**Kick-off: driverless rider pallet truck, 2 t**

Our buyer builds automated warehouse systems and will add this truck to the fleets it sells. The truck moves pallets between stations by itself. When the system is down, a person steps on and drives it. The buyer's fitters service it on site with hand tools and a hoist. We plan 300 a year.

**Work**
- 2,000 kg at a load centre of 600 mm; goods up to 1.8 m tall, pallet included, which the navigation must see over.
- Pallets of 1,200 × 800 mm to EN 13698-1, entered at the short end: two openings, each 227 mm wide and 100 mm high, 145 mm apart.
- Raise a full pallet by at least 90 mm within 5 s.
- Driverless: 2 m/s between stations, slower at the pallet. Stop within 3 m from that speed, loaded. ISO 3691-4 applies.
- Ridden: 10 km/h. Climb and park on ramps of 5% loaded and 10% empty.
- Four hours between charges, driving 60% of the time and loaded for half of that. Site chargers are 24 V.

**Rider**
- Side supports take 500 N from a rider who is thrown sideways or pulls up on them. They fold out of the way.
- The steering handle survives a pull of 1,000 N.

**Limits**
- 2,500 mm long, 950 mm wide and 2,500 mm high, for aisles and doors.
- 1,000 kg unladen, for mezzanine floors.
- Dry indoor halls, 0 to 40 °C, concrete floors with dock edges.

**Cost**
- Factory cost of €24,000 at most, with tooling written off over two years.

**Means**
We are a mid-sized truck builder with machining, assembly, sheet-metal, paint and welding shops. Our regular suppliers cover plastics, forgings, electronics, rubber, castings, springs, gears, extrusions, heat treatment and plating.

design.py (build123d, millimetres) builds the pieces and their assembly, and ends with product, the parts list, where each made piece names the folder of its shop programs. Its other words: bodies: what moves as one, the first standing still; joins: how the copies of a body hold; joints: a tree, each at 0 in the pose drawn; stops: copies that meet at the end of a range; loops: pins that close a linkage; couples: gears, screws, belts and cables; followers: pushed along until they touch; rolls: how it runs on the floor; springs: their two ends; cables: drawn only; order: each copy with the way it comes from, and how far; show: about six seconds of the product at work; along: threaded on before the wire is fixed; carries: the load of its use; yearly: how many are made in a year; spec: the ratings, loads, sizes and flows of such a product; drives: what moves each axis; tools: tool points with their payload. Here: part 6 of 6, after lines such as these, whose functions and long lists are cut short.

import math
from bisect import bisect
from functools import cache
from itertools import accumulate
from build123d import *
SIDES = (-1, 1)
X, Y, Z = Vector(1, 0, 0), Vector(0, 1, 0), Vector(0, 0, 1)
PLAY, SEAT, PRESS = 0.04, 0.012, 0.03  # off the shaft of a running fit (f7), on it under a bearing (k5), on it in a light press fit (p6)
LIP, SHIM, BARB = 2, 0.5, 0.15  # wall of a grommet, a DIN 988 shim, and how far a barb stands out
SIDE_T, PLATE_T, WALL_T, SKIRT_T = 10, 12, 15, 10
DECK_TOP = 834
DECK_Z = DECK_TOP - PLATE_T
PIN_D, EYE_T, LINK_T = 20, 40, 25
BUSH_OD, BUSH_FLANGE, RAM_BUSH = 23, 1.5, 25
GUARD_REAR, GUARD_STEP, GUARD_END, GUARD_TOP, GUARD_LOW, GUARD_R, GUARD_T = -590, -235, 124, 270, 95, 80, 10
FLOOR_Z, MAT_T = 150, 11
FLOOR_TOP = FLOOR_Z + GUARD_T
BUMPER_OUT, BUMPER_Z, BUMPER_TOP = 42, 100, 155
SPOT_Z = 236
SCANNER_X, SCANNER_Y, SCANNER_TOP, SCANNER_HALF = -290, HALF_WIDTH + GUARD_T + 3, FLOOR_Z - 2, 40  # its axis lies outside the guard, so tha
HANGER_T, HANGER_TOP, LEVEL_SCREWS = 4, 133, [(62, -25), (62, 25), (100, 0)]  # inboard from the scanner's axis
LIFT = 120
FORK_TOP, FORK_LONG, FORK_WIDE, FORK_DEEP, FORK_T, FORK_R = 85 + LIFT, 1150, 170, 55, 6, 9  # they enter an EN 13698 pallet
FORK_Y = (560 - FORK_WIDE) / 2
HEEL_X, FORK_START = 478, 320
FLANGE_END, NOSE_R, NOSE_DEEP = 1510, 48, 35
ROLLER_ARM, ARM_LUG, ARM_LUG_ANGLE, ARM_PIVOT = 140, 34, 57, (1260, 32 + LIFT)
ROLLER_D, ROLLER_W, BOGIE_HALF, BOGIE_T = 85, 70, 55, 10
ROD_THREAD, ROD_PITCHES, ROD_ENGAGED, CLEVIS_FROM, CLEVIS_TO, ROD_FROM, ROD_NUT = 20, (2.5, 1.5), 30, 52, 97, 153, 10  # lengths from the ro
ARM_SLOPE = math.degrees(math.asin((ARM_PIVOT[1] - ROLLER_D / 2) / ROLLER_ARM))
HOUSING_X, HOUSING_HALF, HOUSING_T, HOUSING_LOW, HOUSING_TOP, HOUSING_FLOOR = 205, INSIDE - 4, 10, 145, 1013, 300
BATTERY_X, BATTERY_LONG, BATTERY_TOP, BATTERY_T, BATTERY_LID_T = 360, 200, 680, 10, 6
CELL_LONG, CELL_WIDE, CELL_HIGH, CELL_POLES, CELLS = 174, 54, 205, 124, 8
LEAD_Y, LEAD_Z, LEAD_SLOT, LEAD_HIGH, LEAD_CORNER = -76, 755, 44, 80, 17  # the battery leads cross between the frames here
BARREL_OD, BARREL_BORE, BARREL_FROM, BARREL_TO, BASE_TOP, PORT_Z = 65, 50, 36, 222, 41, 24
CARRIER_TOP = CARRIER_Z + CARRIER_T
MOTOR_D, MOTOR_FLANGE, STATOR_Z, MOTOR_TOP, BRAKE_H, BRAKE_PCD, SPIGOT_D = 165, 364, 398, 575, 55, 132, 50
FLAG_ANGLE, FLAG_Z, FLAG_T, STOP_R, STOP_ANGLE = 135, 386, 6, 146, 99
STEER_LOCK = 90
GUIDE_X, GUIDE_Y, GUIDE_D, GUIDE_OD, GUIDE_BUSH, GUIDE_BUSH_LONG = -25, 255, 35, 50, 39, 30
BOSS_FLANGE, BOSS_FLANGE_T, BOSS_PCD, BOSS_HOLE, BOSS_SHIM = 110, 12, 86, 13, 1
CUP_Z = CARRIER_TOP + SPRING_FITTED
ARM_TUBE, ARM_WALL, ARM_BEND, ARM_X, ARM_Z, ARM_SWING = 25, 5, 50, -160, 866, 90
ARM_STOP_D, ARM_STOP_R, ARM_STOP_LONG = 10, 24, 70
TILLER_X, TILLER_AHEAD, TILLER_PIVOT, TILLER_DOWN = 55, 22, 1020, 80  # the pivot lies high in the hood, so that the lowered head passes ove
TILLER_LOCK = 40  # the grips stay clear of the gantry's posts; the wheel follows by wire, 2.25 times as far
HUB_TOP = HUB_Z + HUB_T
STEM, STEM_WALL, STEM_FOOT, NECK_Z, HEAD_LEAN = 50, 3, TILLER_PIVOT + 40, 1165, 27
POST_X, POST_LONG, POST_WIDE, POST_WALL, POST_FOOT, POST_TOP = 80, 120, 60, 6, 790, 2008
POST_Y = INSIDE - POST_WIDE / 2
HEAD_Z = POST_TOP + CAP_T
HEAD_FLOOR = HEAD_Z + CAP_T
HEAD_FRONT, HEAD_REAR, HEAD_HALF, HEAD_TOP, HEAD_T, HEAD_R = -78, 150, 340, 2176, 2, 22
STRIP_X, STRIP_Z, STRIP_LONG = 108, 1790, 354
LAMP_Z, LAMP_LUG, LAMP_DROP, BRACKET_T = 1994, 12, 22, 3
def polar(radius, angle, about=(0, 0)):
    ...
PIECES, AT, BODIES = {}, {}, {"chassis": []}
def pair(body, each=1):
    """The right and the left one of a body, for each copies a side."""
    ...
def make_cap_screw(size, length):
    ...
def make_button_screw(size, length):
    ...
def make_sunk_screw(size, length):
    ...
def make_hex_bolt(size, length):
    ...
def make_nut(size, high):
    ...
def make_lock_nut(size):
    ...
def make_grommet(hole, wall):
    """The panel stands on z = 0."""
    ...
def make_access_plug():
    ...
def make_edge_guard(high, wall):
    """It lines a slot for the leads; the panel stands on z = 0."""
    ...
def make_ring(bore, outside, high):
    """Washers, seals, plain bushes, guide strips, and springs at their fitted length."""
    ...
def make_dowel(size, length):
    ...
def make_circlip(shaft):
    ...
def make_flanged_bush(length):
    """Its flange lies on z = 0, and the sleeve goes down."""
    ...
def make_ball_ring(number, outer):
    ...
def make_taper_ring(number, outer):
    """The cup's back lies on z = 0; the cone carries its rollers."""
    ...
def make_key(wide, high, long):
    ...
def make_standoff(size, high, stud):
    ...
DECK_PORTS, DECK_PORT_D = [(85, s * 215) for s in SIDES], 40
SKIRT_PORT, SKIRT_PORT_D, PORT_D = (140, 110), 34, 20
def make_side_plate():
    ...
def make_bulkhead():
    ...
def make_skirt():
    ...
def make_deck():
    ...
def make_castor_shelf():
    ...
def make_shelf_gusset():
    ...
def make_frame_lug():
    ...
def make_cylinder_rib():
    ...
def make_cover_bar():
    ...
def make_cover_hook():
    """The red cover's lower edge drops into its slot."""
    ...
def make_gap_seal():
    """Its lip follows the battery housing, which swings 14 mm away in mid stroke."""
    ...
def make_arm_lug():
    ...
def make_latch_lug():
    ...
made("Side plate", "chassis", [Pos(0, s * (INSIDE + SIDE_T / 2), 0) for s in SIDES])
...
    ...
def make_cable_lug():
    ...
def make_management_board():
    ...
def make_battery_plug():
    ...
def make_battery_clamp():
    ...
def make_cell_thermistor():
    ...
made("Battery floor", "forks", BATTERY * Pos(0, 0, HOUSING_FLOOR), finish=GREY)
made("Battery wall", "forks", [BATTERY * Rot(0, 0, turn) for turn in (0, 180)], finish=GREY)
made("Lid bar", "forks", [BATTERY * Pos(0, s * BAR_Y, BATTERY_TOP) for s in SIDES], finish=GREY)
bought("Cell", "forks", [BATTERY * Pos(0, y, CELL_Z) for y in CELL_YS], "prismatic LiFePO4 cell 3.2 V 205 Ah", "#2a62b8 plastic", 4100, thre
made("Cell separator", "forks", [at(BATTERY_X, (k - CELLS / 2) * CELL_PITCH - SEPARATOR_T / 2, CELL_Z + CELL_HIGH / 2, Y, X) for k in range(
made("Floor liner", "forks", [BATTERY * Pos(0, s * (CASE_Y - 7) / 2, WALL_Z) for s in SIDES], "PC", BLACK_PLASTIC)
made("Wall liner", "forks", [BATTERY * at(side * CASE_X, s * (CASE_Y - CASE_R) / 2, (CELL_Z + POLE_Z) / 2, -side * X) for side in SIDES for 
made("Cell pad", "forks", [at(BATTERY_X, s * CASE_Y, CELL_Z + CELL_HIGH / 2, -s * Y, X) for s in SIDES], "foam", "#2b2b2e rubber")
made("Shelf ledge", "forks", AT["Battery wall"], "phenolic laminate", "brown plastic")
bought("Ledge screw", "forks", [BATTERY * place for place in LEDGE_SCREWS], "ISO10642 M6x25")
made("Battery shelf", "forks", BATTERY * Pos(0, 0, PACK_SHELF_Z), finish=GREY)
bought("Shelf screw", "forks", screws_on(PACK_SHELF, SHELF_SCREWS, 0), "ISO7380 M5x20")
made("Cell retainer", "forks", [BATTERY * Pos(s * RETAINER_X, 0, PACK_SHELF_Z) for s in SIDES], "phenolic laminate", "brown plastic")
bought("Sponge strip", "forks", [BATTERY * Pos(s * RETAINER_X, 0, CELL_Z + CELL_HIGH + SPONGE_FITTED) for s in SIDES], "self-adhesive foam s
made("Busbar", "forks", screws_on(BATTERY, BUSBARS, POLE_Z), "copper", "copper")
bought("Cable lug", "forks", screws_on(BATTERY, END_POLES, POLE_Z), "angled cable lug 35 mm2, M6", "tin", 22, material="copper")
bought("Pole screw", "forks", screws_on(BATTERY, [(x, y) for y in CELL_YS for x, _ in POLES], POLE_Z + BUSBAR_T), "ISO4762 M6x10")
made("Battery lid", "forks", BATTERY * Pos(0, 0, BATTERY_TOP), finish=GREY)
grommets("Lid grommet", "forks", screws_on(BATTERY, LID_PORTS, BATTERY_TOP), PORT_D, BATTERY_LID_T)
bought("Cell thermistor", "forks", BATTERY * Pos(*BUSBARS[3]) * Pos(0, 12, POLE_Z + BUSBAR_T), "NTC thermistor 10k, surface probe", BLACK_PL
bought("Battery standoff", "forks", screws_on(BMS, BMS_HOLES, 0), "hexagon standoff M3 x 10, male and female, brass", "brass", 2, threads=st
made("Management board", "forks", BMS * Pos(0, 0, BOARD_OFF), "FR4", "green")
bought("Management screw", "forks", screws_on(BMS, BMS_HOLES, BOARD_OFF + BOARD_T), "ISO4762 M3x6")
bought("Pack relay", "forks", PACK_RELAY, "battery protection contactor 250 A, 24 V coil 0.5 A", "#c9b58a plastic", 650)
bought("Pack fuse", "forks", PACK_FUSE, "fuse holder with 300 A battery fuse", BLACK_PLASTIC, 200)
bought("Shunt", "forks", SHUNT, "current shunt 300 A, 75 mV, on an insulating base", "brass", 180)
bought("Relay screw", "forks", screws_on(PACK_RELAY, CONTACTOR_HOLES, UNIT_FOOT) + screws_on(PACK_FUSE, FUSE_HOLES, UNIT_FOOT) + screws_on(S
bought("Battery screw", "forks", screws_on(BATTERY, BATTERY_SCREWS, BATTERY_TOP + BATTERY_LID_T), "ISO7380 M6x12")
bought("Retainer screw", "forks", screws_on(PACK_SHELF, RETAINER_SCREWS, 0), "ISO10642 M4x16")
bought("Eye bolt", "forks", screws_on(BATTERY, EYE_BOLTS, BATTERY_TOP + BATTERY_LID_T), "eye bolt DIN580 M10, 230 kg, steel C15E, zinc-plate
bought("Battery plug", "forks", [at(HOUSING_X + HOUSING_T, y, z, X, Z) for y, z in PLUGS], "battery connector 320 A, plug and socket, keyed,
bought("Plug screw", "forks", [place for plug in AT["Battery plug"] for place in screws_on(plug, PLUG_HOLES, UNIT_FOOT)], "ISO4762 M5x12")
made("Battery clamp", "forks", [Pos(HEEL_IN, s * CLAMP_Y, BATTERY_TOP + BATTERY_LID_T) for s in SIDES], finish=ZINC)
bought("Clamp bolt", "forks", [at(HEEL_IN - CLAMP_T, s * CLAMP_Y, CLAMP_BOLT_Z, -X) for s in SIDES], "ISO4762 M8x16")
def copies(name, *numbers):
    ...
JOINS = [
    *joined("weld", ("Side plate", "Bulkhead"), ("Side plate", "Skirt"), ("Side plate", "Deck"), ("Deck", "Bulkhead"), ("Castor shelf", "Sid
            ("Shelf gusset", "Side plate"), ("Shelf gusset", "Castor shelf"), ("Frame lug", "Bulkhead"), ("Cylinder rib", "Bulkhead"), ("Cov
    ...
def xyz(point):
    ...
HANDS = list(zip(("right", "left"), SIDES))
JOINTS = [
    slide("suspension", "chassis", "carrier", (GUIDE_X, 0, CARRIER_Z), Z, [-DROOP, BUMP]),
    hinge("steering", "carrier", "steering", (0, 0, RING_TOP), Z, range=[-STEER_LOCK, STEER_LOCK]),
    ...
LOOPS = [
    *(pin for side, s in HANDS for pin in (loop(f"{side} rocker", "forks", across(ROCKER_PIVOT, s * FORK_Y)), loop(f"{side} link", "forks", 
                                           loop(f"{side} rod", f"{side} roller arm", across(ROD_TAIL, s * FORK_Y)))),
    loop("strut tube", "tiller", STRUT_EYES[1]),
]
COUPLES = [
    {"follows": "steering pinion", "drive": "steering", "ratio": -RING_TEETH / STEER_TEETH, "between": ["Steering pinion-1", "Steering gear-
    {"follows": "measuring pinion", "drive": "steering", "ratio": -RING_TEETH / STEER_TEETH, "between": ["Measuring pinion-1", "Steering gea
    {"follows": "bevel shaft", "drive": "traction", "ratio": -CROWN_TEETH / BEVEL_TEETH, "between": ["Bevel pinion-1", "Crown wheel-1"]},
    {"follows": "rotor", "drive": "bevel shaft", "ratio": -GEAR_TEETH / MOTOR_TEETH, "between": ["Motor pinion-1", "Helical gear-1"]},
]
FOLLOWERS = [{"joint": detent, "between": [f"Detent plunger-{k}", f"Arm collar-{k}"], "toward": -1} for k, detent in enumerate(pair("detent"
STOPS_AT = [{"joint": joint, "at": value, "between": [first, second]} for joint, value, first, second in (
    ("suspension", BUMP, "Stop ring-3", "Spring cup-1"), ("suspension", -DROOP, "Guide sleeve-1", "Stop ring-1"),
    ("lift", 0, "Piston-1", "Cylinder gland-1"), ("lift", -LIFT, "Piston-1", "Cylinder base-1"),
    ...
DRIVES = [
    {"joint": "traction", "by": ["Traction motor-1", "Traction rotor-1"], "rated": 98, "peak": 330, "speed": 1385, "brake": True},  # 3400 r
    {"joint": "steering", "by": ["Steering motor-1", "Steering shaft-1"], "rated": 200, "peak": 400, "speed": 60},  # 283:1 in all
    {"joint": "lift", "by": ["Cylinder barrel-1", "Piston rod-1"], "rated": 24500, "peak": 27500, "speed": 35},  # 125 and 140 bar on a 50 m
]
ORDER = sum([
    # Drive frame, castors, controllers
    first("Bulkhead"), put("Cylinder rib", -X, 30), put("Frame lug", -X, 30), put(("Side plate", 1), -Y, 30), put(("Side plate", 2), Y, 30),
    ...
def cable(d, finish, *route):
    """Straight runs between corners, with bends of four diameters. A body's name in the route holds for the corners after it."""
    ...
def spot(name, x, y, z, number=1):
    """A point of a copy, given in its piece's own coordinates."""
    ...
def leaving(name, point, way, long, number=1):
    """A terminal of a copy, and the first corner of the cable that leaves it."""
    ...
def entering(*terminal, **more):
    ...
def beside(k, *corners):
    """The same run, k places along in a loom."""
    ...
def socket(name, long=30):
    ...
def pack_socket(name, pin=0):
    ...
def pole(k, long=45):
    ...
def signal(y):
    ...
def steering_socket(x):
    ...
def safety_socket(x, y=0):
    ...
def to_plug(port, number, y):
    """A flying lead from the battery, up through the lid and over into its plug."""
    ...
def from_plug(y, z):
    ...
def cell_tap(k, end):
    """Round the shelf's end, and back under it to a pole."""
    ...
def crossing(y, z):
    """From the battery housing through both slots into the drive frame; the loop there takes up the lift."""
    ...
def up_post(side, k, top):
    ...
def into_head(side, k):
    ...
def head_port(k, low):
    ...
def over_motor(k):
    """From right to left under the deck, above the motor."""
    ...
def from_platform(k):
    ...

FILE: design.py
def up_to_key(x, y):
    port = (DECK_PORTS[1][0] + 2 * x, DECK_PORTS[1][1] + 2 * y)
    return [(*port, DECK_Z - 30), (*port, DECK_TOP + 12), *entering("Key switch", (x, y, -38), -Z, 15)]

def from_arm_switch(number):
    """Under the console to the left port of the deck."""
    s, (x, y) = SIDES[number - 1], DECK_PORTS[1]
    return [*leaving("Arm switch", (3.2, 0, 18), X, 160, number), *beside(s, (-12, y - 35, DECK_TOP + 22), (x, y - 8, DECK_TOP + 22), (x, y - 8, DECK_Z - 25), (50, 270, 760))]


def from_pitch_switch(number):
    """Behind the cheek's lobe, in between the hub's lugs and down its bore."""
    s, behind, z = SIDES[number - 1], PITCH_AT[0] + 40, HUB_TOP + 12
    return ["tiller hub", *leaving("Pitch switch", (3.2, 0, 18), X, 22, number), (behind, 3 * s, z), (TILLER_X + 3, 3 * s, z), (TILLER_X + 3, 3 * s, DECK_Z - 44),
            "chassis", *beside(s, (-14, 110, 775), (-14, 240, 750))]


def network_port(k):
    return leaving("Network switch", (-40 + 16 * k, 31, 16), Y, 40)


def from_motor(k):
    """Up to the steering axis, where the cables twist least, and across to the frame."""
    return [(*polar(12, 45 - 60 * k), BRAKE_TOP + 100), "chassis", (30 + 12 * k, -110, BRAKE_TOP + 100)]


RED, BLUE, ORANGE, CORD, DATA = "red rubber", "blue rubber", "orange rubber", "black rubber", "green rubber"
POWER, SIGNAL = 10, 4  # 35 mm2, and two to four cores of 0.5 mm2
LUG_TOPS = [leaving("Cable lug", (20, 0, 24), Z, 88, number) for number in (1, 2)]
RELAY_POLES = [leaving("Pack relay", (s * 16, 0, 58), Z, 42) for s in SIDES]
CONTACTOR_POLES = [leaving("Main contactor", (s * 16, 0, 58), Z, 42) for s in SIDES]
FUSE_POLES = [leaving("Fuse holder", (s * 28, 0, 38), Z, 42) for s in SIDES]
PACK_FUSE_POLES = [leaving("Pack fuse", (s * 28, 0, 38), Z, 42) for s in SIDES]
SHUNT_POLES, STEERING_FUSE_POLES = ([leaving(name, (s * 18, 0, 34), Z, 42) for s in SIDES] for name in ("Shunt", "Steering fuse"))
CELL_TAPS = [spot("Cable lug", 9, 0, BUSBAR_T), *(spot("Busbar", 0, 0, BUSBAR_T, k) for k in range(1, CELLS)), spot("Cable lug", 9, 0, BUSBAR_T, 2)]
# Rails: 25.6 V from eight cells, through the 300 A pack fuse, the pack relay, the battery plug and the 250 A fuse, and back through the shunt; 24 V 12 A from the converter, behind the 15 A fuse and the key switch.
# The management board watches each cell, the thermistor and the shunt, and holds the pack relay, 0.5 A. It is fed only through a pole of the key switch or the charger's pilot loop: parked, the relay is open.
# Behind the main contactor: the power stage of the traction controller, 350 A peak; the pump motor, 130 A; and, behind the 50 A fuse on 10 mm2, the power stage of the steering controller.
# Behind the key switch: the logic of the traction controller (brake 1.7 A, encoder, tiller and its buttons) and of the steering controller (encoders, home switch, angle sensor), and the precharge.
# The precharge fills both DC links through 22 ohm, with 1.2 A at most, in 2 s; the contactor closes only when the traction controller reports them within 1 V of the pack.
# On the converter: safety controller, computer (aerial, inertial unit by CAN), network switch (lidar, cameras, screen) and output board (lowering valve 1 A, pump contactor 0.5 A, horn 1.5 A, lamps 2 A in all, lift switches, fork sensors).
# The safety controller reads both stop buttons, reset, the key's mode, scanners, bumper, mat, arm and pitch switches, the pressure sensor, the traction and steering encoders, the charging socket's pilot and the contactor's mirror contact.
# Its relays lie in the leads of the torque-off inputs of both controllers, both brake coils, the pump contactor and the lowering valve: a stop cuts travel, steering, lifting and lowering, and the brake falls in.
# Only a stop button or a fault also drops the main contactor (coil 0.5 A). If the supply fails, the buffer holds the brake's second circuit off for 2 s. In a turn the speed is held to 1.2 m/s2 sideways.
CABLES = [
    # Battery and charging socket
    cable(POWER, RED, "forks", *LUG_TOPS[1], *PACK_FUSE_POLES[1][::-1]),
    cable(POWER, RED, "forks", *leaving("Pack fuse", (-28, 0, 38), Z, 62), *RELAY_POLES[1][::-1]),
    cable(POWER, BLUE, "forks", *LUG_TOPS[0], *SHUNT_POLES[0][::-1]),
    *(cable(POWER, colour, "forks", stud, *to_plug(2 * number - 2 + k, number, y)) for number in (1, 2) for k, (colour, stud, y) in enumerate(((RED, RELAY_POLES[0][0], -14), (BLUE, SHUNT_POLES[1][0], 14)))),
    *(cable(5, DATA, "forks", *pack_socket(name), *to_plug(4, number, 0)) for number, name in enumerate(("truck", "charger"), 1)),
    *(cable(POWER, colour, "forks", spot("Battery plug", 14 * s, 0, 30, 2), *entering("Charging socket", (14 * s, 0, -50), -Z, 48)) for colour, s in zip((RED, BLUE), SIDES)),
    cable(5, DATA, "forks", spot("Battery plug", 0, 18, 30, 2), *entering("Charging socket", (-28, 0, -50), -Z, 30)),
    cable(SIGNAL, CORD, "forks", *leaving("Charging socket", (-28, -10, -50), -Z, 20), (240, -270, 780), *crossing(-12, LEAD_Z - 4), (30, -130, 740), *over_motor(9), *safety_socket(4)[::-1]),
    *(cable(2, "grey rubber", "forks", *cell_tap(k, end)) for k, end in enumerate(CELL_TAPS)),
    cable(3, CORD, "forks", *pack_socket("thermistor"), *cell_tap(-1, spot("Cell thermistor", 0, 0, 5))[2:]),
    cable(3, CORD, "forks", *pack_socket("shunt"), (BATTERY_X, -102, PACK_SHELF_Z + 46), *entering("Shunt", (0, 0, 26), Z, 16)),
    cable(SIGNAL, CORD, "forks", *pack_socket("relay"), *entering("Pack relay", (-29, -14, 36), -X, 14)),
    cable(SIGNAL, DATA, "forks", *from_plug(0, LEAD_Z - 4), (84, -120, 520), *signal(28)[::-1]),
    cable(SIGNAL, CORD, "forks", *from_plug(0, LEAD_Z - 14), (30, -130, 730), *over_motor(-8), *up_to_key(-4, -4)),
    # Power
    cable(POWER, RED, "forks", *from_plug(-9, LEAD_Z + 12), (20, -220, 690), *FUSE_POLES[0][::-1]),
    cable(POWER, BLUE, "forks", *from_plug(9, LEAD_Z + 12), (20, -150, 660), *pole(1, 60)[::-1]),
    cable(POWER, RED, *FUSE_POLES[1], *CONTACTOR_POLES[1][::-1]),
    cable(POWER, RED, *CONTACTOR_POLES[0], (34, -239, 588), pole(0)[0]),
    cable(POWER, RED, *pole(0, 60), (20, -215, 700), *over_motor(-3)[1:], *entering("Pump unit", (-166, 0, 105), -X, 45)),
    cable(POWER, BLUE, *pole(1, 70), (10, -195, 720), *over_motor(4)[1:], spot("Pump unit", -94, 0, 192)),
    *(cable(POWER, ORANGE, "steering", *leaving("Traction motor", (*polar(91, 225 + 15 * k), MOTOR_TOP - 4), Z, 135), *from_motor(k), (52, -167 + 24 * k, 670), *pole(3 + k, 48)[::-1]) for k in (-1, 0, 1)),
    cable(7, RED, *leaving("Main contactor", (-16, 0, 58), Z, 34), *STEERING_FUSE_POLES[0][::-1]),
    cable(7, RED, *STEERING_FUSE_POLES[1], (70, -255, 678), *steering_socket(-44)[::-1]),
    cable(7, BLUE, *pole(1, 26), *leaving("Steering controller", (-33, 0, 40), Z, 50)[::-1]),
    cable(8, ORANGE, *steering_socket(-22), (20, -200, 690), "carrier", *entering("Steering motor", (28, 0, 215), Z, 70)),
    cable(13, CORD, "barrel", *leaving("Port elbow", (0, 25, 12), Y, 28), "chassis", (-25, 132, 470), *entering("Pump unit", (-144, -28, 0), -X, 55)),  # hydraulic hose DN6
    # Brake, encoders and switches of the drives
    cable(5, CORD, *signal(14), (80, -115, 560), *over_motor(10), *safety_socket(-40, -30)[::-1]),
    cable(5, CORD, "steering", *leaving("Brake body", (*polar(50, 200), BRAKE_H), Z, 40), *from_motor(-2)[:2], (-30, 120, 750), (-30, 240, 740), *safety_socket(-28, -30)[::-1]),
    cable(5, CORD, "steering", *leaving("Brake body", (*polar(50, 165), BRAKE_H), Z, 40), *from_motor(-2.5)[:2], (-46, 120, 750), (-46, 240, 740), *safety_socket(-28, -15)[::-1]),
    cable(SIGNAL, CORD, *leaving("Brake buffer", (-12, 0, 28), Z, 30), (10, -270, 650), *over_motor(-4.5), *safety_socket(-16, -15)[::-1]),
    cable(SIGNAL, DATA, *leaving("Pressure sensor", (0, 0, 48), Z, 20), (-24, 250, 585), *safety_socket(-40, -15)[::-1]),
    *(cable(3, CORD, *from_pitch_switch(number), *safety_socket(12 * number - 4, -15)[::-1]) for number in (1, 2)),
    cable(5, DATA, "steering", *leaving("Encoder case", (*polar(20, 315), 24), Z, 20), *from_motor(2), (88, -108, 560), *signal(0)[::-1]),
    cable(5, DATA, "steering", *leaving("Encoder case", (*polar(20, 135), 24), Z, 20), *from_motor(-3)[:2], (-38, 120, 750), (-38, 240, 740), *safety_socket(-16, -30)[::-1]),
    cable(5, DATA, "carrier", *leaving("Steering encoder", (0, 7, 38), Z, 40), "chassis", (-90, 215, 560), *safety_socket(16)[::-1]),
    cable(5, DATA, "carrier", *leaving("Steering encoder", (0, -7, 38), Z, 30), (-125, 110, 470), "chassis", (-118, -60, 606), (-14, -134, 696), *steering_socket(33)[::-1]),
    cable(5, DATA, *steering_socket(0), (10, -180, 670), "carrier", *entering("Steering motor", (0, 0, 235), Z, 40)),
    cable(SIGNAL, CORD, "carrier", *leaving("Home switch", (0, -13, 6), -Y, 18), (-135, 120, 430), "chassis", (-125, -60, 600), (-20, -140, 690), *steering_socket(22)[::-1]),
    cable(SIGNAL, DATA, *leaving("Angle sensor", (*polar(38, 45), 13), (1, 1, 0), 18), *steering_socket(44)[::-1]),
    cable(5, DATA, "tiller", *leaving("Switch module", (180, 0, -12), -X, 160), (PITCH_AT[0] + 18.5, 12, NECK_Z - 12), (PITCH_AT[0] + 18.5, 12, NECK_Z - 50), (PITCH_AT[0] + 17, 0, STEM_FOOT + 10),
          "tiller hub", (PITCH_AT[0] + 17, 0, TILLER_PIVOT - 22), (TILLER_X, 0, HUB_TOP + 12), (TILLER_X, 0, DECK_Z - 40), "chassis", (TILLER_X + 10, -50, 740), (92, -116, 560), *signal(-14)[::-1]),
    cable(SIGNAL, DATA, *leaving("Steering controller", (56, 0, 20), X, 22), (100, -108, 540), *signal(-28)[::-1]),
    # Control supply and stop circuit
    cable(5, RED, *leaving("Fuse holder", (0, 0, 32), Z, 40), (0, -260, 640), *over_motor(0), (60, 215, 780), (85, 215, 800), (85, 215, 848), (22, 228, 845), spot("Key switch", 0, 0, -38)),
    cable(5, CORD, *leaving("Key switch", (4, 0, -38), -Z, 18), (92, 222, 848), (92, 222, 810), (60, 260, 780), (30, 280, 520), *entering("Converter", (-3, 0, 38), Z, 26)),
    cable(SIGNAL, RED, *up_to_key(4, -5)[::-1], *over_motor(-5.5)[::-1], (-8, -262, 620), *entering("Precharge module", (-16, 0, 28), Z, 30)),
    cable(SIGNAL, RED, *leaving("Precharge module", (-6, 0, 28), Z, 52), *entering("Main contactor", (-16, 0, 58), Z, 22)),
    cable(SIGNAL, RED, *leaving("Precharge module", (6, 0, 28), Z, 110), (70, -160, 480), *signal(21)[::-1]),
    cable(SIGNAL, RED, *leaving("Precharge module", (12, 6, 28), Z, 100), (50, -245, 640), *steering_socket(-11)[::-1]),
    cable(SIGNAL, CORD, *leaving("Precharge module", (16, -6, 28), Z, 30), *entering("Brake buffer", (0, 0, 28), Z, 30)),
    cable(5, BLUE, *pole(1, 80), *over_motor(1), (20, 275, 580), *entering("Converter", (-12, 0, 38), Z, 26)),
    cable(5, CORD, *leaving("Converter", (10, 0, 38), Z, 26), *safety_socket(10, -30)[::-1]),
    cable(6, CORD, *leaving("Converter", (22, 0, 38), Z, 40), (10, 262, 700), *over_motor(2)[::-1], *socket("supply")[::-1]),
    cable(7, CORD, *leaving("Converter", (34, 0, 38), Z, 40), (66, 285, 700), *into_head(1, 0), (60, 200, HEAD_FLOOR + 70), *entering("Computer", (81, -45, 30), X, 60)),
    cable(SIGNAL, CORD, *leaving("Computer", (81, -20, 20), X, 40), *entering("Network switch", (-52, -20, 20), -X, 30)),
    cable(5, CORD, *safety_socket(-40, 30), *over_motor(-1)[::-1], (0, -270, 560), *entering("Main contactor", (0, -15, 46), Z, 30)),
    cable(SIGNAL, CORD, *safety_socket(-40, 15), *over_motor(-1.5)[::-1], (6, -276, 560), *entering("Main contactor", (0, 15, 46), Z, 30)),
    cable(SIGNAL, CORD, *safety_socket(-28, 15), *over_motor(-2.5)[::-1], (70, -130, 540), *signal(7)[::-1]),
    cable(SIGNAL, CORD, *safety_socket(-16, 15), *over_motor(-3.5)[::-1], *steering_socket(11)[::-1]),
    cable(SIGNAL, CORD, *safety_socket(-4, 15), (60, 265, 760), *up_to_key(-4, 4)),
    *(cable(3, CORD, *from_arm_switch(number), *safety_socket(12 * number - 4, 15)[::-1]) for number in (1, 2)),
    cable(SIGNAL, CORD, *leaving("Stop contacts", (10, 8, -40), X, 53, 2), (85, -215, 800), *over_motor(-2), *safety_socket(-28, 30)[::-1]),
    cable(SIGNAL, CORD, *leaving("Stop contacts", (0, -19, -40), -Y, 25), *up_post(-1, 2, 1080)[::-1], *over_motor(3), *safety_socket(-16, 30)[::-1]),
    cable(SIGNAL, CORD, *leaving("Reset button", (9, 0, -33), X, 22), (POST_X + 25, 12 - POST_Y, POST_FOOT - 25), *over_motor(5), *safety_socket(-4, 30)[::-1]),
    cable(SIGNAL, DATA, *safety_socket(8, 30), *over_motor(6)[::-1], *socket("bus")[::-1]),
    cable(SIGNAL, DATA, *safety_socket(20, 30), *over_motor(-5)[::-1], (75, -125, 540), *signal(-21)[::-1]),
    cable(SIGNAL, DATA, *leaving("Inertial unit", (0, 19, 12), Y, 25), (80, 208, 850), (80, 208, 812), (50, 250, 780), *safety_socket(32, 30)[::-1]),
    # Platform
    cable(5, DATA, *leaving("Safety scanner", (SCANNER_HALF, 12, HANGER_TOP + 8), X, 110, 1), (SCANNER_X, 80, 112), *from_platform(-2), *safety_socket(-44)[::-1]),
    cable(5, DATA, *leaving("Safety scanner", (SCANNER_HALF, 12, HANGER_TOP + 8), X, 110, 2), (SCANNER_X, 140, 120), *from_platform(2), *safety_socket(-32)[::-1]),
    cable(SIGNAL, CORD, (GUARD_REAR, FLOOR_PORT[1], BUMPER_Z + 18), (GUARD_IN + 15, FLOOR_PORT[1], BUMPER_Z + 18), (-500, 110, 108), *from_platform(-1), *safety_socket(-20)[::-1]),
    cable(SIGNAL, CORD, *leaving("Mat", (FLOOR_PORT[0] + 20, FLOOR_PORT[1], 7), -X, 17), (FLOOR_PORT[0] + 3, FLOOR_PORT[1], SKIRT_PORT[1] + 16), *from_platform(0), *safety_socket(-8)[::-1]),
    cable(SIGNAL, CORD, *leaving("Spot lamp", (0, 0, -22), -Z, 14), (GUARD_IN + 22, 30, SPOT_Z - 15), (FLOOR_PORT[0] - 3, FLOOR_PORT[1], FLOOR_TOP + 35),
          (FLOOR_PORT[0] - 3, FLOOR_PORT[1], SKIRT_PORT[1]), *from_platform(1), *over_motor(7)[:0:-1], *socket("spot lamp")[::-1]),
    # Forks
    *(cable(SIGNAL, CORD, "forks", *leaving("Tip sensor", (-22, 0, -10), -X, 14, number), (FLANGE_END + 14, s * (FORK_Y + CONDUIT_Y), FORK_UNDER - CONDUIT_D / 2), (*FLOOR_PORTS[s > 0], FORK_UNDER - CONDUIT_D / 2),
            (*FLOOR_PORTS[s > 0], LEAD_Z - 40), *([(275, 120, LEAD_Z - 30), (275, LEAD_Y + 4, LEAD_Z - 24)] if s > 0 else []), *crossing(4 * s, LEAD_Z - 24)[s > 0:], *socket(f"{side} tip", 60)[::-1])
      for number, (side, s) in enumerate(HANDS, 1)),
    cable(SIGNAL, CORD, "forks", *leaving("Pallet switch", (0, 0, 34), Z, 30), (*FLOOR_PORTS[2], PALLET_SWITCH_Z), (*FLOOR_PORTS[2], LEAD_Z - 14), *crossing(-12, LEAD_Z - 14)[1:], *socket("pallet switch", 60)[::-1]),
    # Outputs
    cable(SIGNAL, CORD, *socket("lowering valve"), *over_motor(-4), *safety_socket(28)[::-1]),
    cable(SIGNAL, CORD, *safety_socket(40), (-30, 240, 595), *entering("Pump unit", (-167, 25, 0), -X, 30)),
    cable(SIGNAL, CORD, *socket("pump contactor"), *over_motor(-6), *safety_socket(32, -15)[::-1]),
    cable(SIGNAL, CORD, *safety_socket(40, -30), (-30, 240, 660), *entering("Pump unit", (-166, 12, 85), -X, 25)),
    cable(SIGNAL, CORD, *socket("horn"), *over_motor(-7), (-5, 270, 560), *entering("Horn", (0, 0, 26), Z, 35)),
    cable(SIGNAL, CORD, *leaving("Lift switch", (0, 0, 45), Z, 18), (92, -212, 880), *socket("lift switch", 66)[::-1]),
    cable(SIGNAL, CORD, *leaving("Lift switch", (0, 0, 45), Z, 18, 2), (160, -150, 300), (160, -150, 430), (100, -270, 450), (100, -270, 700), *socket("lower switch", 50)[::-1]),
    cable(SIGNAL, CORD, *socket("right strip"), *up_post(-1, -3, STRIP_Z - 60), *entering("Amber strip", (0, 0, 0), -Z, 28, number=1)),
    cable(SIGNAL, CORD, *socket("left strip"), *over_motor(8), *up_post(1, -3, STRIP_Z - 60), *entering("Amber strip", (0, 0, 0), -Z, 28, number=2)),
    cable(SIGNAL, CORD, *socket("right lamp"), *into_head(-1, -1.5), *head_port(0, HEAD_Z - 12), *entering("Line lamp", (30, 21, -LAMP_DROP - 12), Y, 32, number=1)),
    cable(SIGNAL, CORD, *socket("left lamp"), *into_head(-1, -0.5), (-20, -225, HEAD_FLOOR + 85), (-20, 225, HEAD_FLOOR + 85), *head_port(1, HEAD_Z - 12), *entering("Line lamp", (30, -21, -LAMP_DROP - 12), -Y, 32, number=2)),
    cable(SIGNAL, CORD, *socket("middle lamp"), *into_head(-1, 0.5), *head_port(2, HEAD_Z - 12), *entering("Line lamp", (42, -21, -LAMP_DROP - 12), -Y, 40, number=3)),
    cable(SIGNAL, CORD, *socket("blue spot"), *into_head(-1, 1.5), *head_port(4, HEAD_Z - 24), *entering("Blue spot", (0, 25.5, 14), Y, 20)),
    # Network
    cable(6, DATA, *network_port(0), *entering("Computer", (81, 40, 16), X, 40)),
    cable(6, DATA, *network_port(1), (-10, 60, HEAD_TOP - 50), *entering("Lidar", (0, 0, 0), -Z, 45)),
    cable(6, DATA, *network_port(2), (-5, 100, HEAD_TOP - 60), *entering("Head camera", (18, 40, -16), X, 35)),
    cable(6, DATA, *network_port(3), *head_port(3, HEAD_Z - 24), *entering("Floor camera", (HEAD_PORTS[3][1], 18, 10), Y, 32)),
    cable(6, DATA, *network_port(4), *into_head(1, 2)[:1:-1], *entering("Screen", (0, 0, 0), -Z, 36)),
    cable(6, DATA, *network_port(5), *into_head(1, -2)[::-1], *safety_socket(44, 30)[::-1]),
    cable(3, CORD, *leaving("Aerial", (0, 0, -14), -Z, 20), spot("Computer", 81, -61 + 8, 24)),
]

def placed(name, shape):
    return [place * shape for place in AT[name]]


if __name__ == "__main__":
    assembly = Compound(children=[
        *placed("Side plate", make_side_plate()),  # Side plate
        *placed("Bulkhead", make_bulkhead()),  # Bulkhead
        *placed("Skirt", make_skirt()),  # Skirt
        *placed("Deck", make_deck()),  # Deck
        *placed("Castor shelf", make_castor_shelf()),  # Castor shelf
        *placed("Shelf gusset", make_shelf_gusset()),  # Shelf gusset
        *placed("Frame lug", make_frame_lug()),  # Frame lug
        *placed("Cylinder rib", make_cylinder_rib()),  # Cylinder rib
        *placed("Cover bar", make_cover_bar()),  # Cover bar
        *placed("Cover hook", make_cover_hook()),  # Cover hook
        *placed("Arm lug", make_arm_lug()),  # Arm lug
        *placed("Latch lug", make_latch_lug()),  # Latch lug
        *placed("Deck grommet", make_grommet(40, 12)),  # Deck grommet
        *placed("Skirt grommet", make_grommet(34, 10)),  # Skirt grommet
        *placed("Bulkhead guard", make_edge_guard(LEAD_HIGH + LIFT, WALL_T)),  # Bulkhead guard
        *placed("Gap seal", make_gap_seal()),  # Gap seal
        *placed("Castor plate", make_castor_plate()),  # Castor plate
        *placed("Castor fork", make_castor_fork()),  # Castor fork
        *placed("Castor wheel", make_castor_wheel()),  # Castor wheel
        *placed("Castor bolt", make_cap_screw(10, 20)),  # Castor bolt
        *placed("Platform guard", make_platform_guard()),  # Platform guard
        *placed("Platform floor", make_platform_floor()),  # Platform floor
        *placed("Scanner hood", make_scanner_hood()),  # Scanner hood
        *placed("Skid web", make_skid_web()),  # Skid web
        *placed("Skid plate", make_skid_plate()),  # Skid plate
        *placed("Mat", make_mat()),  # Mat
        *placed("Platform grommet", make_grommet(20, 10)),  # Platform grommet
        *placed("Guard bolt", make_button_screw(10, 20)),  # Guard bolt
        *placed("Guard rear bolt", make_button_screw(10, 20)),  # Guard rear bolt
        *placed("Bumper", make_bumper()),  # Bumper
        *placed("Bumper screw", make_button_screw(8, 12)),  # Bumper screw
        *placed("Safety scanner", make_safety_scanner()),  # Safety scanner
        *placed("Scanner hanger", make_scanner_hanger()),  # Scanner hanger
        *placed("Scanner screw", make_cap_screw(5, 12)),  # Scanner screw
        *placed("Levelling screw", make_cap_screw(6, 30)),  # Levelling screw
        *placed("Levelling buffer", make_ring(6.5, 16, FLOOR_Z - HANGER_TOP + 0.3)),  # Levelling buffer
        *placed("Spot lamp", make_spot_lamp()),  # Spot lamp
        *placed("Spot lamp nut", make_nut(22, 6)),  # Spot lamp nut
        *placed("Fork", make_fork()),  # Fork
        *placed("Fork nose", make_fork_nose()),  # Fork nose
        *placed("Fork stiffener", make_fork_stiffener()),  # Fork stiffener
        *placed("Root plate", make_root_plate()),  # Root plate
        *placed("Conduit", make_conduit()),  # Conduit
        *placed("Heel plate", make_heel_plate()),  # Heel plate
        *placed("Housing front", make_housing_front()),  # Housing front
        *placed("Housing side", make_housing_side()),  # Housing side
        *placed("Socket side", make_socket_side()),  # Socket side
        *placed("Housing floor", make_housing_floor()),  # Housing floor
        *placed("Housing column", make_housing_column()),  # Housing column
        *placed("Rocker cheek", make_rocker_cheek()),  # Rocker cheek
        *placed("Link lug", make_link_lug()),  # Link lug
        *placed("Lift lug", make_lift_lug()),  # Lift lug
        *placed("Battery stop", make_battery_stop()),  # Battery stop
        *placed("Lid tab", make_lid_tab()),  # Lid tab
        *placed("Floor grommet", make_grommet(20, 10)),  # Floor grommet
        *placed("Access plug", make_access_plug()),  # Access plug
        *placed("Housing guard", make_edge_guard(LEAD_HIGH, HOUSING_T)),  # Housing guard
        *placed("Housing lid", make_housing_lid()),  # Housing lid
        *placed("Lid screw", make_thumb_screw()),  # Lid screw
        *placed("Tip sensor", make_tip_sensor()),  # Tip sensor
        *placed("Tip screw", make_sunk_screw(5, 12)),  # Tip screw
        *placed("Pallet switch", make_pallet_switch()),  # Pallet switch
        *placed("Pallet switch screw", make_cap_screw(5, 16)),  # Pallet switch screw
        *placed("Charging socket", make_charging_socket()),  # Charging socket
        *placed("Socket screw", make_button_screw(5, 12)),  # Socket screw
        *placed("Rocker", make_rocker()),  # Rocker
        *placed("Upper link", make_upper_link()),  # Upper link
        *placed("Push rod", make_push_rod()),  # Push rod
        *placed("Clevis block", make_clevis_block()),  # Clevis block
        *placed("Rod adjuster", make_rod_adjuster()),  # Rod adjuster
        *placed("Clevis nut", make_nut(ROD_THREAD, ROD_NUT)),  # Clevis nut
        *placed("Rod nut", make_nut(ROD_THREAD, ROD_NUT)),  # Rod nut
        *placed("Head strap", make_head_strap()),  # Head strap
        *placed("Tail strap", make_tail_strap()),  # Tail strap
        *placed("Roller arm", make_roller_arm()),  # Roller arm
        *placed("Arm shaft", make_arm_shaft()),  # Arm shaft
        *placed("Shaft pin", make_dowel(6, 30)),  # Shaft pin
        *placed("Link pin", make_link_pin()),  # Link pin
        *placed("Upper pin", make_upper_pin()),  # Upper pin
        *placed("Link clip", make_circlip(20)),  # Link clip
        *placed("Grease nipple", make_grease_nipple()),  # Grease nipple
        *placed("Link bush", make_flanged_bush(20)),  # Link bush
        *placed("Upper bush", make_flanged_bush(11.5)),  # Upper bush
        *placed("Fork bush", make_flanged_bush(16.5)),  # Fork bush
        *placed("Bogie bush", make_flanged_bush(11.5)),  # Bogie bush
        *placed("Bogie plate", make_bogie_plate()),  # Bogie plate
        *placed("Bogie pin", make_bogie_pin()),  # Bogie pin
        *placed("Bogie stop", make_dowel(8, 24)),  # Bogie stop
        *placed("Bogie clip", make_circlip(20)),  # Bogie clip
        *placed("Roller axle", make_roller_axle()),  # Roller axle
        *placed("Axle screw", make_sunk_screw(10, 25)),  # Axle screw
        *placed("Roller core", make_roller_core()),  # Roller core
        *placed("Roller tyre", make_roller_tyre()),  # Roller tyre
        *placed("Roller bearing inner", make_ball_ring(6204, False)),  # Roller bearing inner
        *placed("Roller bearing outer", make_ball_ring(6204, True)),  # Roller bearing outer
        *placed("Cylinder base", make_cylinder_base()),  # Cylinder base
        *placed("Cylinder barrel", make_cylinder_barrel()),  # Cylinder barrel
        *placed("Cylinder gland", make_cylinder_gland()),  # Cylinder gland
        *placed("Gland bush", make_ring(35, 39, 30)),  # Gland bush
        *placed("Wiper", make_ring(35, 45, 7)),  # Wiper
        *placed("Breather", make_breather()),  # Breather
        *placed("Port elbow", make_port_elbow()),  # Port elbow
        *placed("Piston", make_piston()),  # Piston
        *placed("Piston rod", make_piston_rod()),  # Piston rod
        *placed("Piston seal", make_ring(SEAL_GROOVE - 0.8, BARREL_BORE + 0.8, 7)),  # Piston seal
        *placed("Guide strip", make_guide_strip()),  # Guide strip
        *placed("Eye bush", make_ring(PIN_D, BUSH_OD, RAM_BUSH)),  # Eye bush
        *placed("Foot pin", make_foot_pin()),  # Foot pin
        *placed("Ram pin", make_ram_pin()),  # Ram pin
        *placed("Cylinder clip", make_circlip(20)),  # Cylinder clip
        *placed("Pump unit", make_pump_unit()),  # Pump unit
        *placed("Pressure sensor", make_pressure_sensor()),  # Pressure sensor
        *placed("Oil tank", make_oil_tank()),  # Oil tank
        *placed("Pump plate", make_pump_plate()),  # Pump plate
        *placed("Pump bolt", make_sunk_screw(10, 25)),  # Pump bolt
        *placed("Pump plate screw", make_cap_screw(8, 25)),  # Pump plate screw
        *placed("Lift switch", make_lift_switch()),  # Lift switch
        *placed("Lift switch nut", make_nut(12, 4)),  # Lift switch nut
        *placed("Gear case", make_gear_case()),  # Gear case
        *placed("Case cover", make_case_cover()),  # Case cover
        *placed("Cover ring", make_cover_ring()),  # Cover ring
        *placed("Case cover screw", make_button_screw(6, 20)),  # Case cover screw
        *placed("Oil plug", make_oil_plug()),  # Oil plug
        *placed("Case breather", make_case_breather()),  # Case breather
        *placed("Wheel cup", make_taper_ring(30207, True)),  # Wheel cup
        *placed("Wheel cone", make_taper_ring(30207, False)),  # Wheel cone
        *placed("Wheel seal", make_ring(50, 72, 8)),  # Wheel seal
        *placed("Wheel shaft", make_wheel_shaft()),  # Wheel shaft
        *placed("Cone spacer", make_cone_spacer()),  # Cone spacer
        *placed("Crown shim", make_ring(35.1, 45, SHIM)),  # Crown shim
        *placed("Pinion shim", make_ring(20.1, 28, SHIM)),  # Pinion shim
        *placed("Crown wheel", make_crown_wheel()),  # Crown wheel
        *placed("Shaft nut", make_nut(25, 7)),  # Shaft nut
        *placed("Wheel centre", make_wheel_centre()),  # Wheel centre
        *placed("Wheel tyre", make_wheel_tyre()),  # Wheel tyre
        *placed("Wheel bolt", make_cap_screw(10, 25)),  # Wheel bolt
        *placed("Pinion sleeve", make_pinion_sleeve()),  # Pinion sleeve
        *placed("Sleeve screw", make_cap_screw(6, 16)),  # Sleeve screw
        *placed("Pinion cup", make_taper_ring(30204, True)),  # Pinion cup
        *placed("Pinion cone", make_taper_ring(30204, False)),  # Pinion cone
        *placed("Bevel pinion", make_bevel_pinion()),  # Bevel pinion
        *placed("Gear key", make_key(6, 6, 25)),  # Gear key
        *placed("Helical gear", make_helical_gear()),  # Helical gear
        *placed("Gear nut", make_nut(16, 8)),  # Gear nut
        *placed("Case dowel", make_dowel(8, 24)),  # Case dowel
        *placed("Steering gear", make_steering_gear()),  # Steering gear
        *placed("Lid bolt", make_cap_screw(8, 30)),  # Lid bolt
        *placed("Inner race", make_inner_race()),  # Inner race
        *placed("Race screw", make_cap_screw(8, 35)),  # Race screw
        *placed("Outer race", make_outer_race()),  # Outer race
        *placed("Drive carrier", make_drive_carrier()),  # Drive carrier
        *placed("Guide sleeve", make_guide_sleeve()),  # Guide sleeve
        *placed("Guide bush", make_ring(GUIDE_D, GUIDE_BUSH, GUIDE_BUSH_LONG)),  # Guide bush
        *placed("Race bolt", make_cap_screw(8, 35)),  # Race bolt
        *placed("Lock pin", make_dowel(12 + SEAT, 40)),  # Lock pin
        *placed("Home switch", make_proximity_switch()),  # Home switch
        *placed("Home switch screw", make_cap_screw(4, 16)),  # Home switch screw
        *placed("Steering encoder", make_steering_encoder()),  # Steering encoder
        *placed("Measuring pinion", make_measuring_pinion()),  # Measuring pinion
        *placed("Steering encoder screw", make_cap_screw(4, 16)),  # Steering encoder screw
        *placed("Guide boss", make_guide_boss()),  # Guide boss
        *placed("Boss shim", make_ring(12, 18, BOSS_SHIM)),  # Boss shim
        *placed("Boss washer", make_ring(10.5, 20, 2)),  # Boss washer
        *placed("Boss bolt", make_cap_screw(10, 25)),  # Boss bolt
        *placed("Guide column", make_guide_column()),  # Guide column
        *placed("Stop ring", make_stop_ring()),  # Stop ring
        *placed("Carrier spring", make_carrier_spring()),  # Carrier spring
        *placed("Spring cup", make_spring_cup()),  # Spring cup
        *placed("Preload nut", make_lock_nut(16)),  # Preload nut
        *placed("Traction motor", make_traction_motor()),  # Traction motor
        *placed("Traction rotor", make_traction_rotor()),  # Traction rotor
        *placed("Motor key", make_key(5, 5, 20)),  # Motor key
        *placed("Motor pinion", make_motor_pinion()),  # Motor pinion
        *placed("Motor clip", make_circlip(16)),  # Motor clip
        *placed("Steering flag", make_steering_flag()),  # Steering flag
        *placed("Flag spacer", make_ring(8.4, 16, FLAG_Z - MOTOR_FLANGE)),  # Flag spacer
        *placed("Motor bolt", make_cap_screw(8, 60)),  # Motor bolt
        *placed("Flag bolt", make_cap_screw(8, 85)),  # Flag bolt
        *placed("Brake key", make_key(8, 7, 20)),  # Brake key
        *placed("Brake disc", make_brake_disc()),  # Brake disc
        *placed("Brake body", make_brake_body()),  # Brake body
        *placed("Brake screw", make_cap_screw(8, 65)),  # Brake screw
        *placed("Encoder case", make_encoder_case()),  # Encoder case
        *placed("Encoder hub", make_encoder_hub()),  # Encoder hub
        *placed("Encoder screw", make_cap_screw(4, 10)),  # Encoder screw
        *placed("Steering motor", make_steering_motor()),  # Steering motor
        *placed("Steering shaft", make_steering_shaft()),  # Steering shaft
        *placed("Steering screw", make_cap_screw(6, 25)),  # Steering screw
        *placed("Steering pinion", make_steering_pinion()),  # Steering pinion
        *placed("Pinion clip", make_circlip(20)),  # Pinion clip
        *placed("Red cover", make_red_cover()),  # Red cover
        *placed("Cover limiter", make_cover_limiter()),  # Cover limiter
        *placed("Cover screw", make_button_screw(6, 12)),  # Cover screw
        *placed("Knee pad", make_knee_pad()),  # Knee pad
        *placed("Console", make_console()),  # Console
        *placed("Console pillar", make_standoff(6, 65, 10)),  # Console pillar
        *placed("Console screw", make_button_screw(6, 12)),  # Console screw
        *placed("Mound pillar", make_standoff(6, 90, 10)),  # Mound pillar
        *placed("Mound screw", make_button_screw(6, 12)),  # Mound screw
        *placed("Right arm", make_right_arm()),  # Right arm
        *placed("Left arm", make_left_arm()),  # Left arm
        *placed("Arm pad", make_arm_pad()),  # Arm pad
        *placed("Pad screw", make_button_screw(5, 25)),  # Pad screw
        *placed("Arm collar", make_arm_collar()),  # Arm collar
        *placed("Collar pin", make_dowel(8, 50)),  # Collar pin
        *placed("Arm stop", make_dowel(ARM_STOP_D, ARM_STOP_LONG)),  # Arm stop
        *placed("Arm switch", make_short_switch()),  # Arm switch
        *placed("Arm switch nut", make_nut(8, 3)),  # Arm switch nut
        *placed("Arm bush", make_arm_bush()),  # Arm bush
        *placed("Detent housing", make_detent_housing()),  # Detent housing
        *placed("Detent screw", make_cap_screw(8, 25)),  # Detent screw
        *placed("Detent plunger", make_detent_plunger()),  # Detent plunger
        *placed("Arm spring", make_arm_spring()),  # Arm spring
        *placed("Detent plug", make_detent_plug()),  # Detent plug
        *placed("Tiller housing", make_tiller_housing()),  # Tiller housing
        *placed("Housing screw", make_cap_screw(6, 95)),  # Housing screw
        *placed("Tiller bearing outer", make_ball_ring(6005, True)),  # Tiller bearing outer
        *placed("Tiller bearing inner", make_ball_ring(6005, False)),  # Tiller bearing inner
        *placed("Tiller hub", make_tiller_hub()),  # Tiller hub
        *placed("Hub lug", make_hub_lug()),  # Hub lug
        *placed("Hood tab", make_hood_tab()),  # Hood tab
        *placed("Switch lug", make_switch_lug()),  # Switch lug
        *placed("Pitch switch", make_short_switch()),  # Pitch switch
        *placed("Pitch switch nut", make_nut(8, 3)),  # Pitch switch nut
        *placed("Swivel pin", make_dowel(8 + SEAT, 20)),  # Swivel pin
        *placed("Hub clip", make_circlip(25)),  # Hub clip
        *placed("Angle sensor", make_angle_sensor()),  # Angle sensor
        *placed("Angle sensor hub", make_ring(20, 32, SENSOR_H - 6.2)),  # Angle sensor hub
        *placed("Sensor screw", make_cap_screw(4, 12)),  # Sensor screw
        *placed("Tiller bush", make_ring(12, 14, 10)),  # Tiller bush
        *placed("Tiller stem", make_tiller_stem()),  # Tiller stem
        *placed("Stem cheek", make_stem_cheek()),  # Stem cheek
        *placed("Head tongue", make_head_tongue()),  # Head tongue
        *placed("Tongue rib", make_tongue_rib()),  # Tongue rib
        *placed("Tiller pin", make_tiller_pin()),  # Tiller pin
        *placed("Swing pin", make_swing_pin()),  # Swing pin
        *placed("Strut pin", make_strut_pin()),  # Strut pin
        *placed("Tiller clip", make_circlip(12)),  # Tiller clip
        *placed("Strut clip", make_circlip(8)),  # Strut clip
        *placed("Strut rod", make_strut_rod()),  # Strut rod
        *placed("Strut tube", make_strut_tube()),  # Strut tube
        *placed("Tiller hood", make_tiller_hood()),  # Tiller hood
        *placed("Hood washer", make_ring(4.2, 12, 1.5)),  # Hood washer
        *placed("Hood screw", make_button_screw(4, 10)),  # Hood screw
        *placed("Switch module", make_switch_module()),  # Switch module
        *placed("Throttle shaft", make_throttle_shaft()),  # Throttle shaft
        *placed("Button plunger", make_button_plunger()),  # Button plunger
        *placed("Thumb button", make_thumb_button()),  # Thumb button
        *placed("Module screw", make_cap_screw(4, 10)),  # Module screw
        *placed("Tiller shell", make_tiller_shell()),  # Tiller shell
        *placed("Button shell", make_button_shell()),  # Button shell
        *placed("Shell screw", make_cap_screw(4, 10)),  # Shell screw
        *placed("Belly button", make_belly_button()),  # Belly button
        *placed("Throttle wing", make_throttle_wing()),  # Throttle wing
        *placed("Right post", make_right_post()),  # Right post
        *placed("Left post", make_left_post()),  # Left post
        *placed("Nut plate", make_nut_plate()),  # Nut plate
        *placed("Post cap", make_post_cap()),  # Post cap
        *placed("Post bolt", make_hex_bolt(12, 30)),  # Post bolt
        *placed("Post foot bolt", make_hex_bolt(12, 30)),  # Post foot bolt
        *placed("Head plate", make_head_plate()),  # Head plate
        *placed("Head grommet", make_grommet(20, 10)),  # Head grommet
        *placed("Cap screw", make_sunk_screw(8, 20)),  # Cap screw
        *placed("Head front", make_head_front()),  # Head front
        *placed("Head back", make_head_back()),  # Head back
        *placed("Head roof", make_head_roof()),  # Head roof
        *placed("Head vent", make_head_vent()),  # Head vent
        *placed("Head vent nut", make_nut(8, 3)),  # Head vent nut
        *placed("Head pillar", make_head_pillar()),  # Head pillar
        *placed("Pillar screw", make_button_screw(6, 20)),  # Pillar screw
        *placed("Roof screw", make_button_screw(6, 12)),  # Roof screw
        *placed("Lidar", make_lidar()),  # Lidar
        *placed("Lidar screw", make_cap_screw(4, 8)),  # Lidar screw
        *placed("Head camera", make_head_camera()),  # Head camera
        *placed("Camera screw", make_button_screw(4, 8)),  # Camera screw
        *placed("Computer", make_computer()),  # Computer
        *placed("Network switch", make_network_switch()),  # Network switch
        *placed("Computer screw", make_cap_screw(4, 12)),  # Computer screw
        *placed("Aerial", make_aerial()),  # Aerial
        *placed("Lamp bracket", make_lamp_bracket()),  # Lamp bracket
        *placed("Nose bracket", make_nose_bracket()),  # Nose bracket
        *placed("Bracket screw", make_button_screw(6, 12)),  # Bracket screw
        *placed("Line lamp", make_line_lamp()),  # Line lamp
        *placed("Line lens", make_line_lens()),  # Line lens
        *placed("Lamp screw", make_button_screw(8, 12)),  # Lamp screw
        *placed("Floor camera", make_floor_camera()),  # Floor camera
        *placed("Blue spot", make_blue_spot()),  # Blue spot
        *placed("Nose screw", make_button_screw(4, 8)),  # Nose screw
        *placed("Amber strip", make_amber_strip()),  # Amber strip
        *placed("Strip screw", make_cap_screw(5, 12)),  # Strip screw
        *placed("Button panel", make_button_panel()),  # Button panel
        *placed("Panel screw", make_button_screw(5, 8)),  # Panel screw
        *placed("Stop body", make_stop_body()),  # Stop body
        *placed("Stop head", make_stop_head()),  # Stop head
        *placed("Stop nut", make_nut(22, 6)),  # Stop nut
        *placed("Stop contacts", make_stop_contacts()),  # Stop contacts
        *placed("Reset button", make_reset_button()),  # Reset button
        *placed("Reset nut", make_nut(22, 6)),  # Reset nut
        *placed("Key switch", make_key_switch()),  # Key switch
        *placed("Key switch nut", make_nut(22, 6)),  # Key switch nut
        *placed("Screen plate", make_screen_plate()),  # Screen plate
        *placed("Screen plate screw", make_sunk_screw(6, 12)),  # Screen plate screw
        *placed("Screen", make_screen()),  # Screen
        *placed("Screen screw", make_button_screw(5, 12)),  # Screen screw
        *placed("Controller plate", make_controller_plate()),  # Controller plate
        *placed("Plate screw", make_cap_screw(8, 20)),  # Plate screw
        *placed("Traction controller", make_traction_controller()),  # Traction controller
        *placed("Controller screw", make_cap_screw(6, 12)),  # Controller screw
        *placed("Steering controller", make_steering_controller()),  # Steering controller
        *placed("Steering unit screw", make_cap_screw(4, 12)),  # Steering unit screw
        *placed("Board standoff", make_standoff(3, BOARD_OFF, 6)),  # Board standoff
        *placed("Output board", make_output_board()),  # Output board
        *placed("Board screw", make_cap_screw(3, 6)),  # Board screw
        *placed("Power tray", make_power_tray()),  # Power tray
        *placed("Safety tray", make_safety_tray()),  # Safety tray
        *placed("Tray bolt", make_button_screw(8, 20)),  # Tray bolt
        *placed("Main contactor", make_main_contactor()),  # Main contactor
        *placed("Fuse holder", make_fuse_holder()),  # Fuse holder
        *placed("Steering fuse", make_strip_holder()),  # Steering fuse
        *placed("Precharge module", make_potted_module()),  # Precharge module
        *placed("Brake buffer", make_potted_module()),  # Brake buffer
        *placed("Power screw", make_cap_screw(5, 12)),  # Power screw
        *placed("Safety controller", make_safety_controller()),  # Safety controller
        *placed("Converter", make_converter()),  # Converter
        *placed("Horn", make_horn()),  # Horn
        *placed("Safety screw", make_cap_screw(4, 12)),  # Safety screw
        *placed("Inertial unit", make_inertial_unit()),  # Inertial unit
        *placed("Inertial screw", make_cap_screw(4, 12)),  # Inertial screw
        *placed("Battery floor", make_battery_floor()),  # Battery floor
        *placed("Battery wall", make_battery_wall()),  # Battery wall
        *placed("Lid bar", make_lid_bar()),  # Lid bar
        *placed("Cell", make_cell()),  # Cell
        *placed("Cell separator", make_cell_separator()),  # Cell separator
        *placed("Floor liner", make_floor_liner()),  # Floor liner
        *placed("Wall liner", make_wall_liner()),  # Wall liner
        *placed("Cell pad", make_cell_pad()),  # Cell pad
        *placed("Shelf ledge", make_shelf_ledge()),  # Shelf ledge
        *placed("Ledge screw", make_sunk_screw(6, 25)),  # Ledge screw
        *placed("Battery shelf", make_battery_shelf()),  # Battery shelf
        *placed("Shelf screw", make_button_screw(5, 20)),  # Shelf screw
        *placed("Cell retainer", make_cell_retainer()),  # Cell retainer
        *placed("Sponge strip", make_sponge_strip()),  # Sponge strip
        *placed("Busbar", make_busbar()),  # Busbar
        *placed("Cable lug", make_cable_lug()),  # Cable lug
        *placed("Pole screw", make_cap_screw(6, 10)),  # Pole screw
        *placed("Battery lid", make_battery_lid()),  # Battery lid
        *placed("Lid grommet", make_grommet(20, 6)),  # Lid grommet
        *placed("Cell thermistor", make_cell_thermistor()),  # Cell thermistor
        *placed("Battery standoff", make_standoff(3, BOARD_OFF, 6)),  # Battery standoff
        *placed("Management board", make_management_board()),  # Management board
        *placed("Management screw", make_cap_screw(3, 6)),  # Management screw
        *placed("Pack relay", make_main_contactor()),  # Pack relay
        *placed("Pack fuse", make_fuse_holder()),  # Pack fuse
        *placed("Shunt", make_strip_holder()),  # Shunt
        *placed("Relay screw", make_cap_screw(5, 10)),  # Relay screw
        *placed("Battery screw", make_button_screw(6, 12)),  # Battery screw
        *placed("Retainer screw", make_sunk_screw(4, 16)),  # Retainer screw
        *placed("Eye bolt", make_eye_bolt()),  # Eye bolt
        *placed("Battery plug", make_battery_plug()),  # Battery plug
        *placed("Plug screw", make_cap_screw(5, 12)),  # Plug screw
        *placed("Battery clamp", make_battery_clamp()),  # Battery clamp
        *placed("Clamp bolt", make_cap_screw(8, 16)),  # Clamp bolt
    ])

PAYLOAD_KG, LOAD_CENTRE = 2000, 600


def lifted(travel):
    """The lift's travel, with the tilt that keeps the load rollers on the floor."""
    tilt = ARM_SLOPE - math.degrees(math.asin((ARM_PIVOT[1] + travel - ROLLER_D / 2) / ROLLER_ARM))
    return {"move": {"lift": travel, **dict.fromkeys(pair("bogie"), tilt)}, "seconds": 0.25, "steady": True}


STROKE = [0, -20, -45, -80, -LIFT]
product = {
    "name": "Driverless rider pallet truck, 2 t",
    "yearly": 300,
    "pieces": PIECES,
    "bodies": BODIES,
    "joins": JOINS,
    "joints": JOINTS,
    "loops": LOOPS,
    "couples": COUPLES,
    "followers": FOLLOWERS,
    "stops": STOPS_AT,
    "springs": [{"copy": f"Carrier spring-{k + 1}", "from": ["carrier", [x, y, CARRIER_TOP]], "to": ["chassis", [x, y, CUP_Z]]} for k, (x, y) in enumerate(GUIDES)]
    + [{"copy": f"Arm spring-{k}", "from": [detent, xyz(spot("Arm spring", 0, 0, 0, k))], "to": ["chassis", xyz(spot("Arm spring", 0, 0, LATCH_FITTED, k))]} for k, detent in enumerate(pair("detent"), 1)],
    "rolls": {"along": [1, 0, 0], "driven_by": "traction",
              "wheels": [["traction", "Wheel tyre-1"], *map(list, zip(pair("castor wheel"), copies("Castor wheel"))), *map(list, zip(ROLLER_BODIES, copies("Roller tyre")))]},
    "drives": DRIVES,
    "tools": [{"on": "Heel plate-1", "at": [HEEL_X + LOAD_CENTRE, 0, FORK_TOP], "payload_kg": PAYLOAD_KG}],
    "cables": CABLES,
    "order": ORDER,
    "show": [
        *map(lifted, STROKE[1:]),
        {"move": {"traction": 360}, "seconds": 1},
        *map(lifted, STROKE[-2::-1]),
        {"light": True, "seconds": 0.3},
        {"move": {"traction": 0}, "seconds": 1},
        {"move": {"tiller pitch": -50, **dict.fromkeys(pair("arm"), ARM_SWING)}, "seconds": 0.7},
        {"move": {"steering": STEER_LOCK, "tiller swivel": TILLER_LOCK}, "seconds": 0.8},
        {"move": {"steering": 0, "tiller swivel": 0}, "seconds": 0.6},
    ],
    "carries": [{"on": copies("Fork"), "newtons": 9.81 * PAYLOAD_KG}, {"on": ["Mat-1"], "newtons": 1000}],
    "spec": {"grams": 880000, "volts": 24,
             "loads": [{"in": "Cylinder barrel-1", "bar": 190}, {"in": "Case cover-1", "bar": 0.5}]},  # a floor shock under the rated load, behind the check valve, and warm air over the gear oil
}
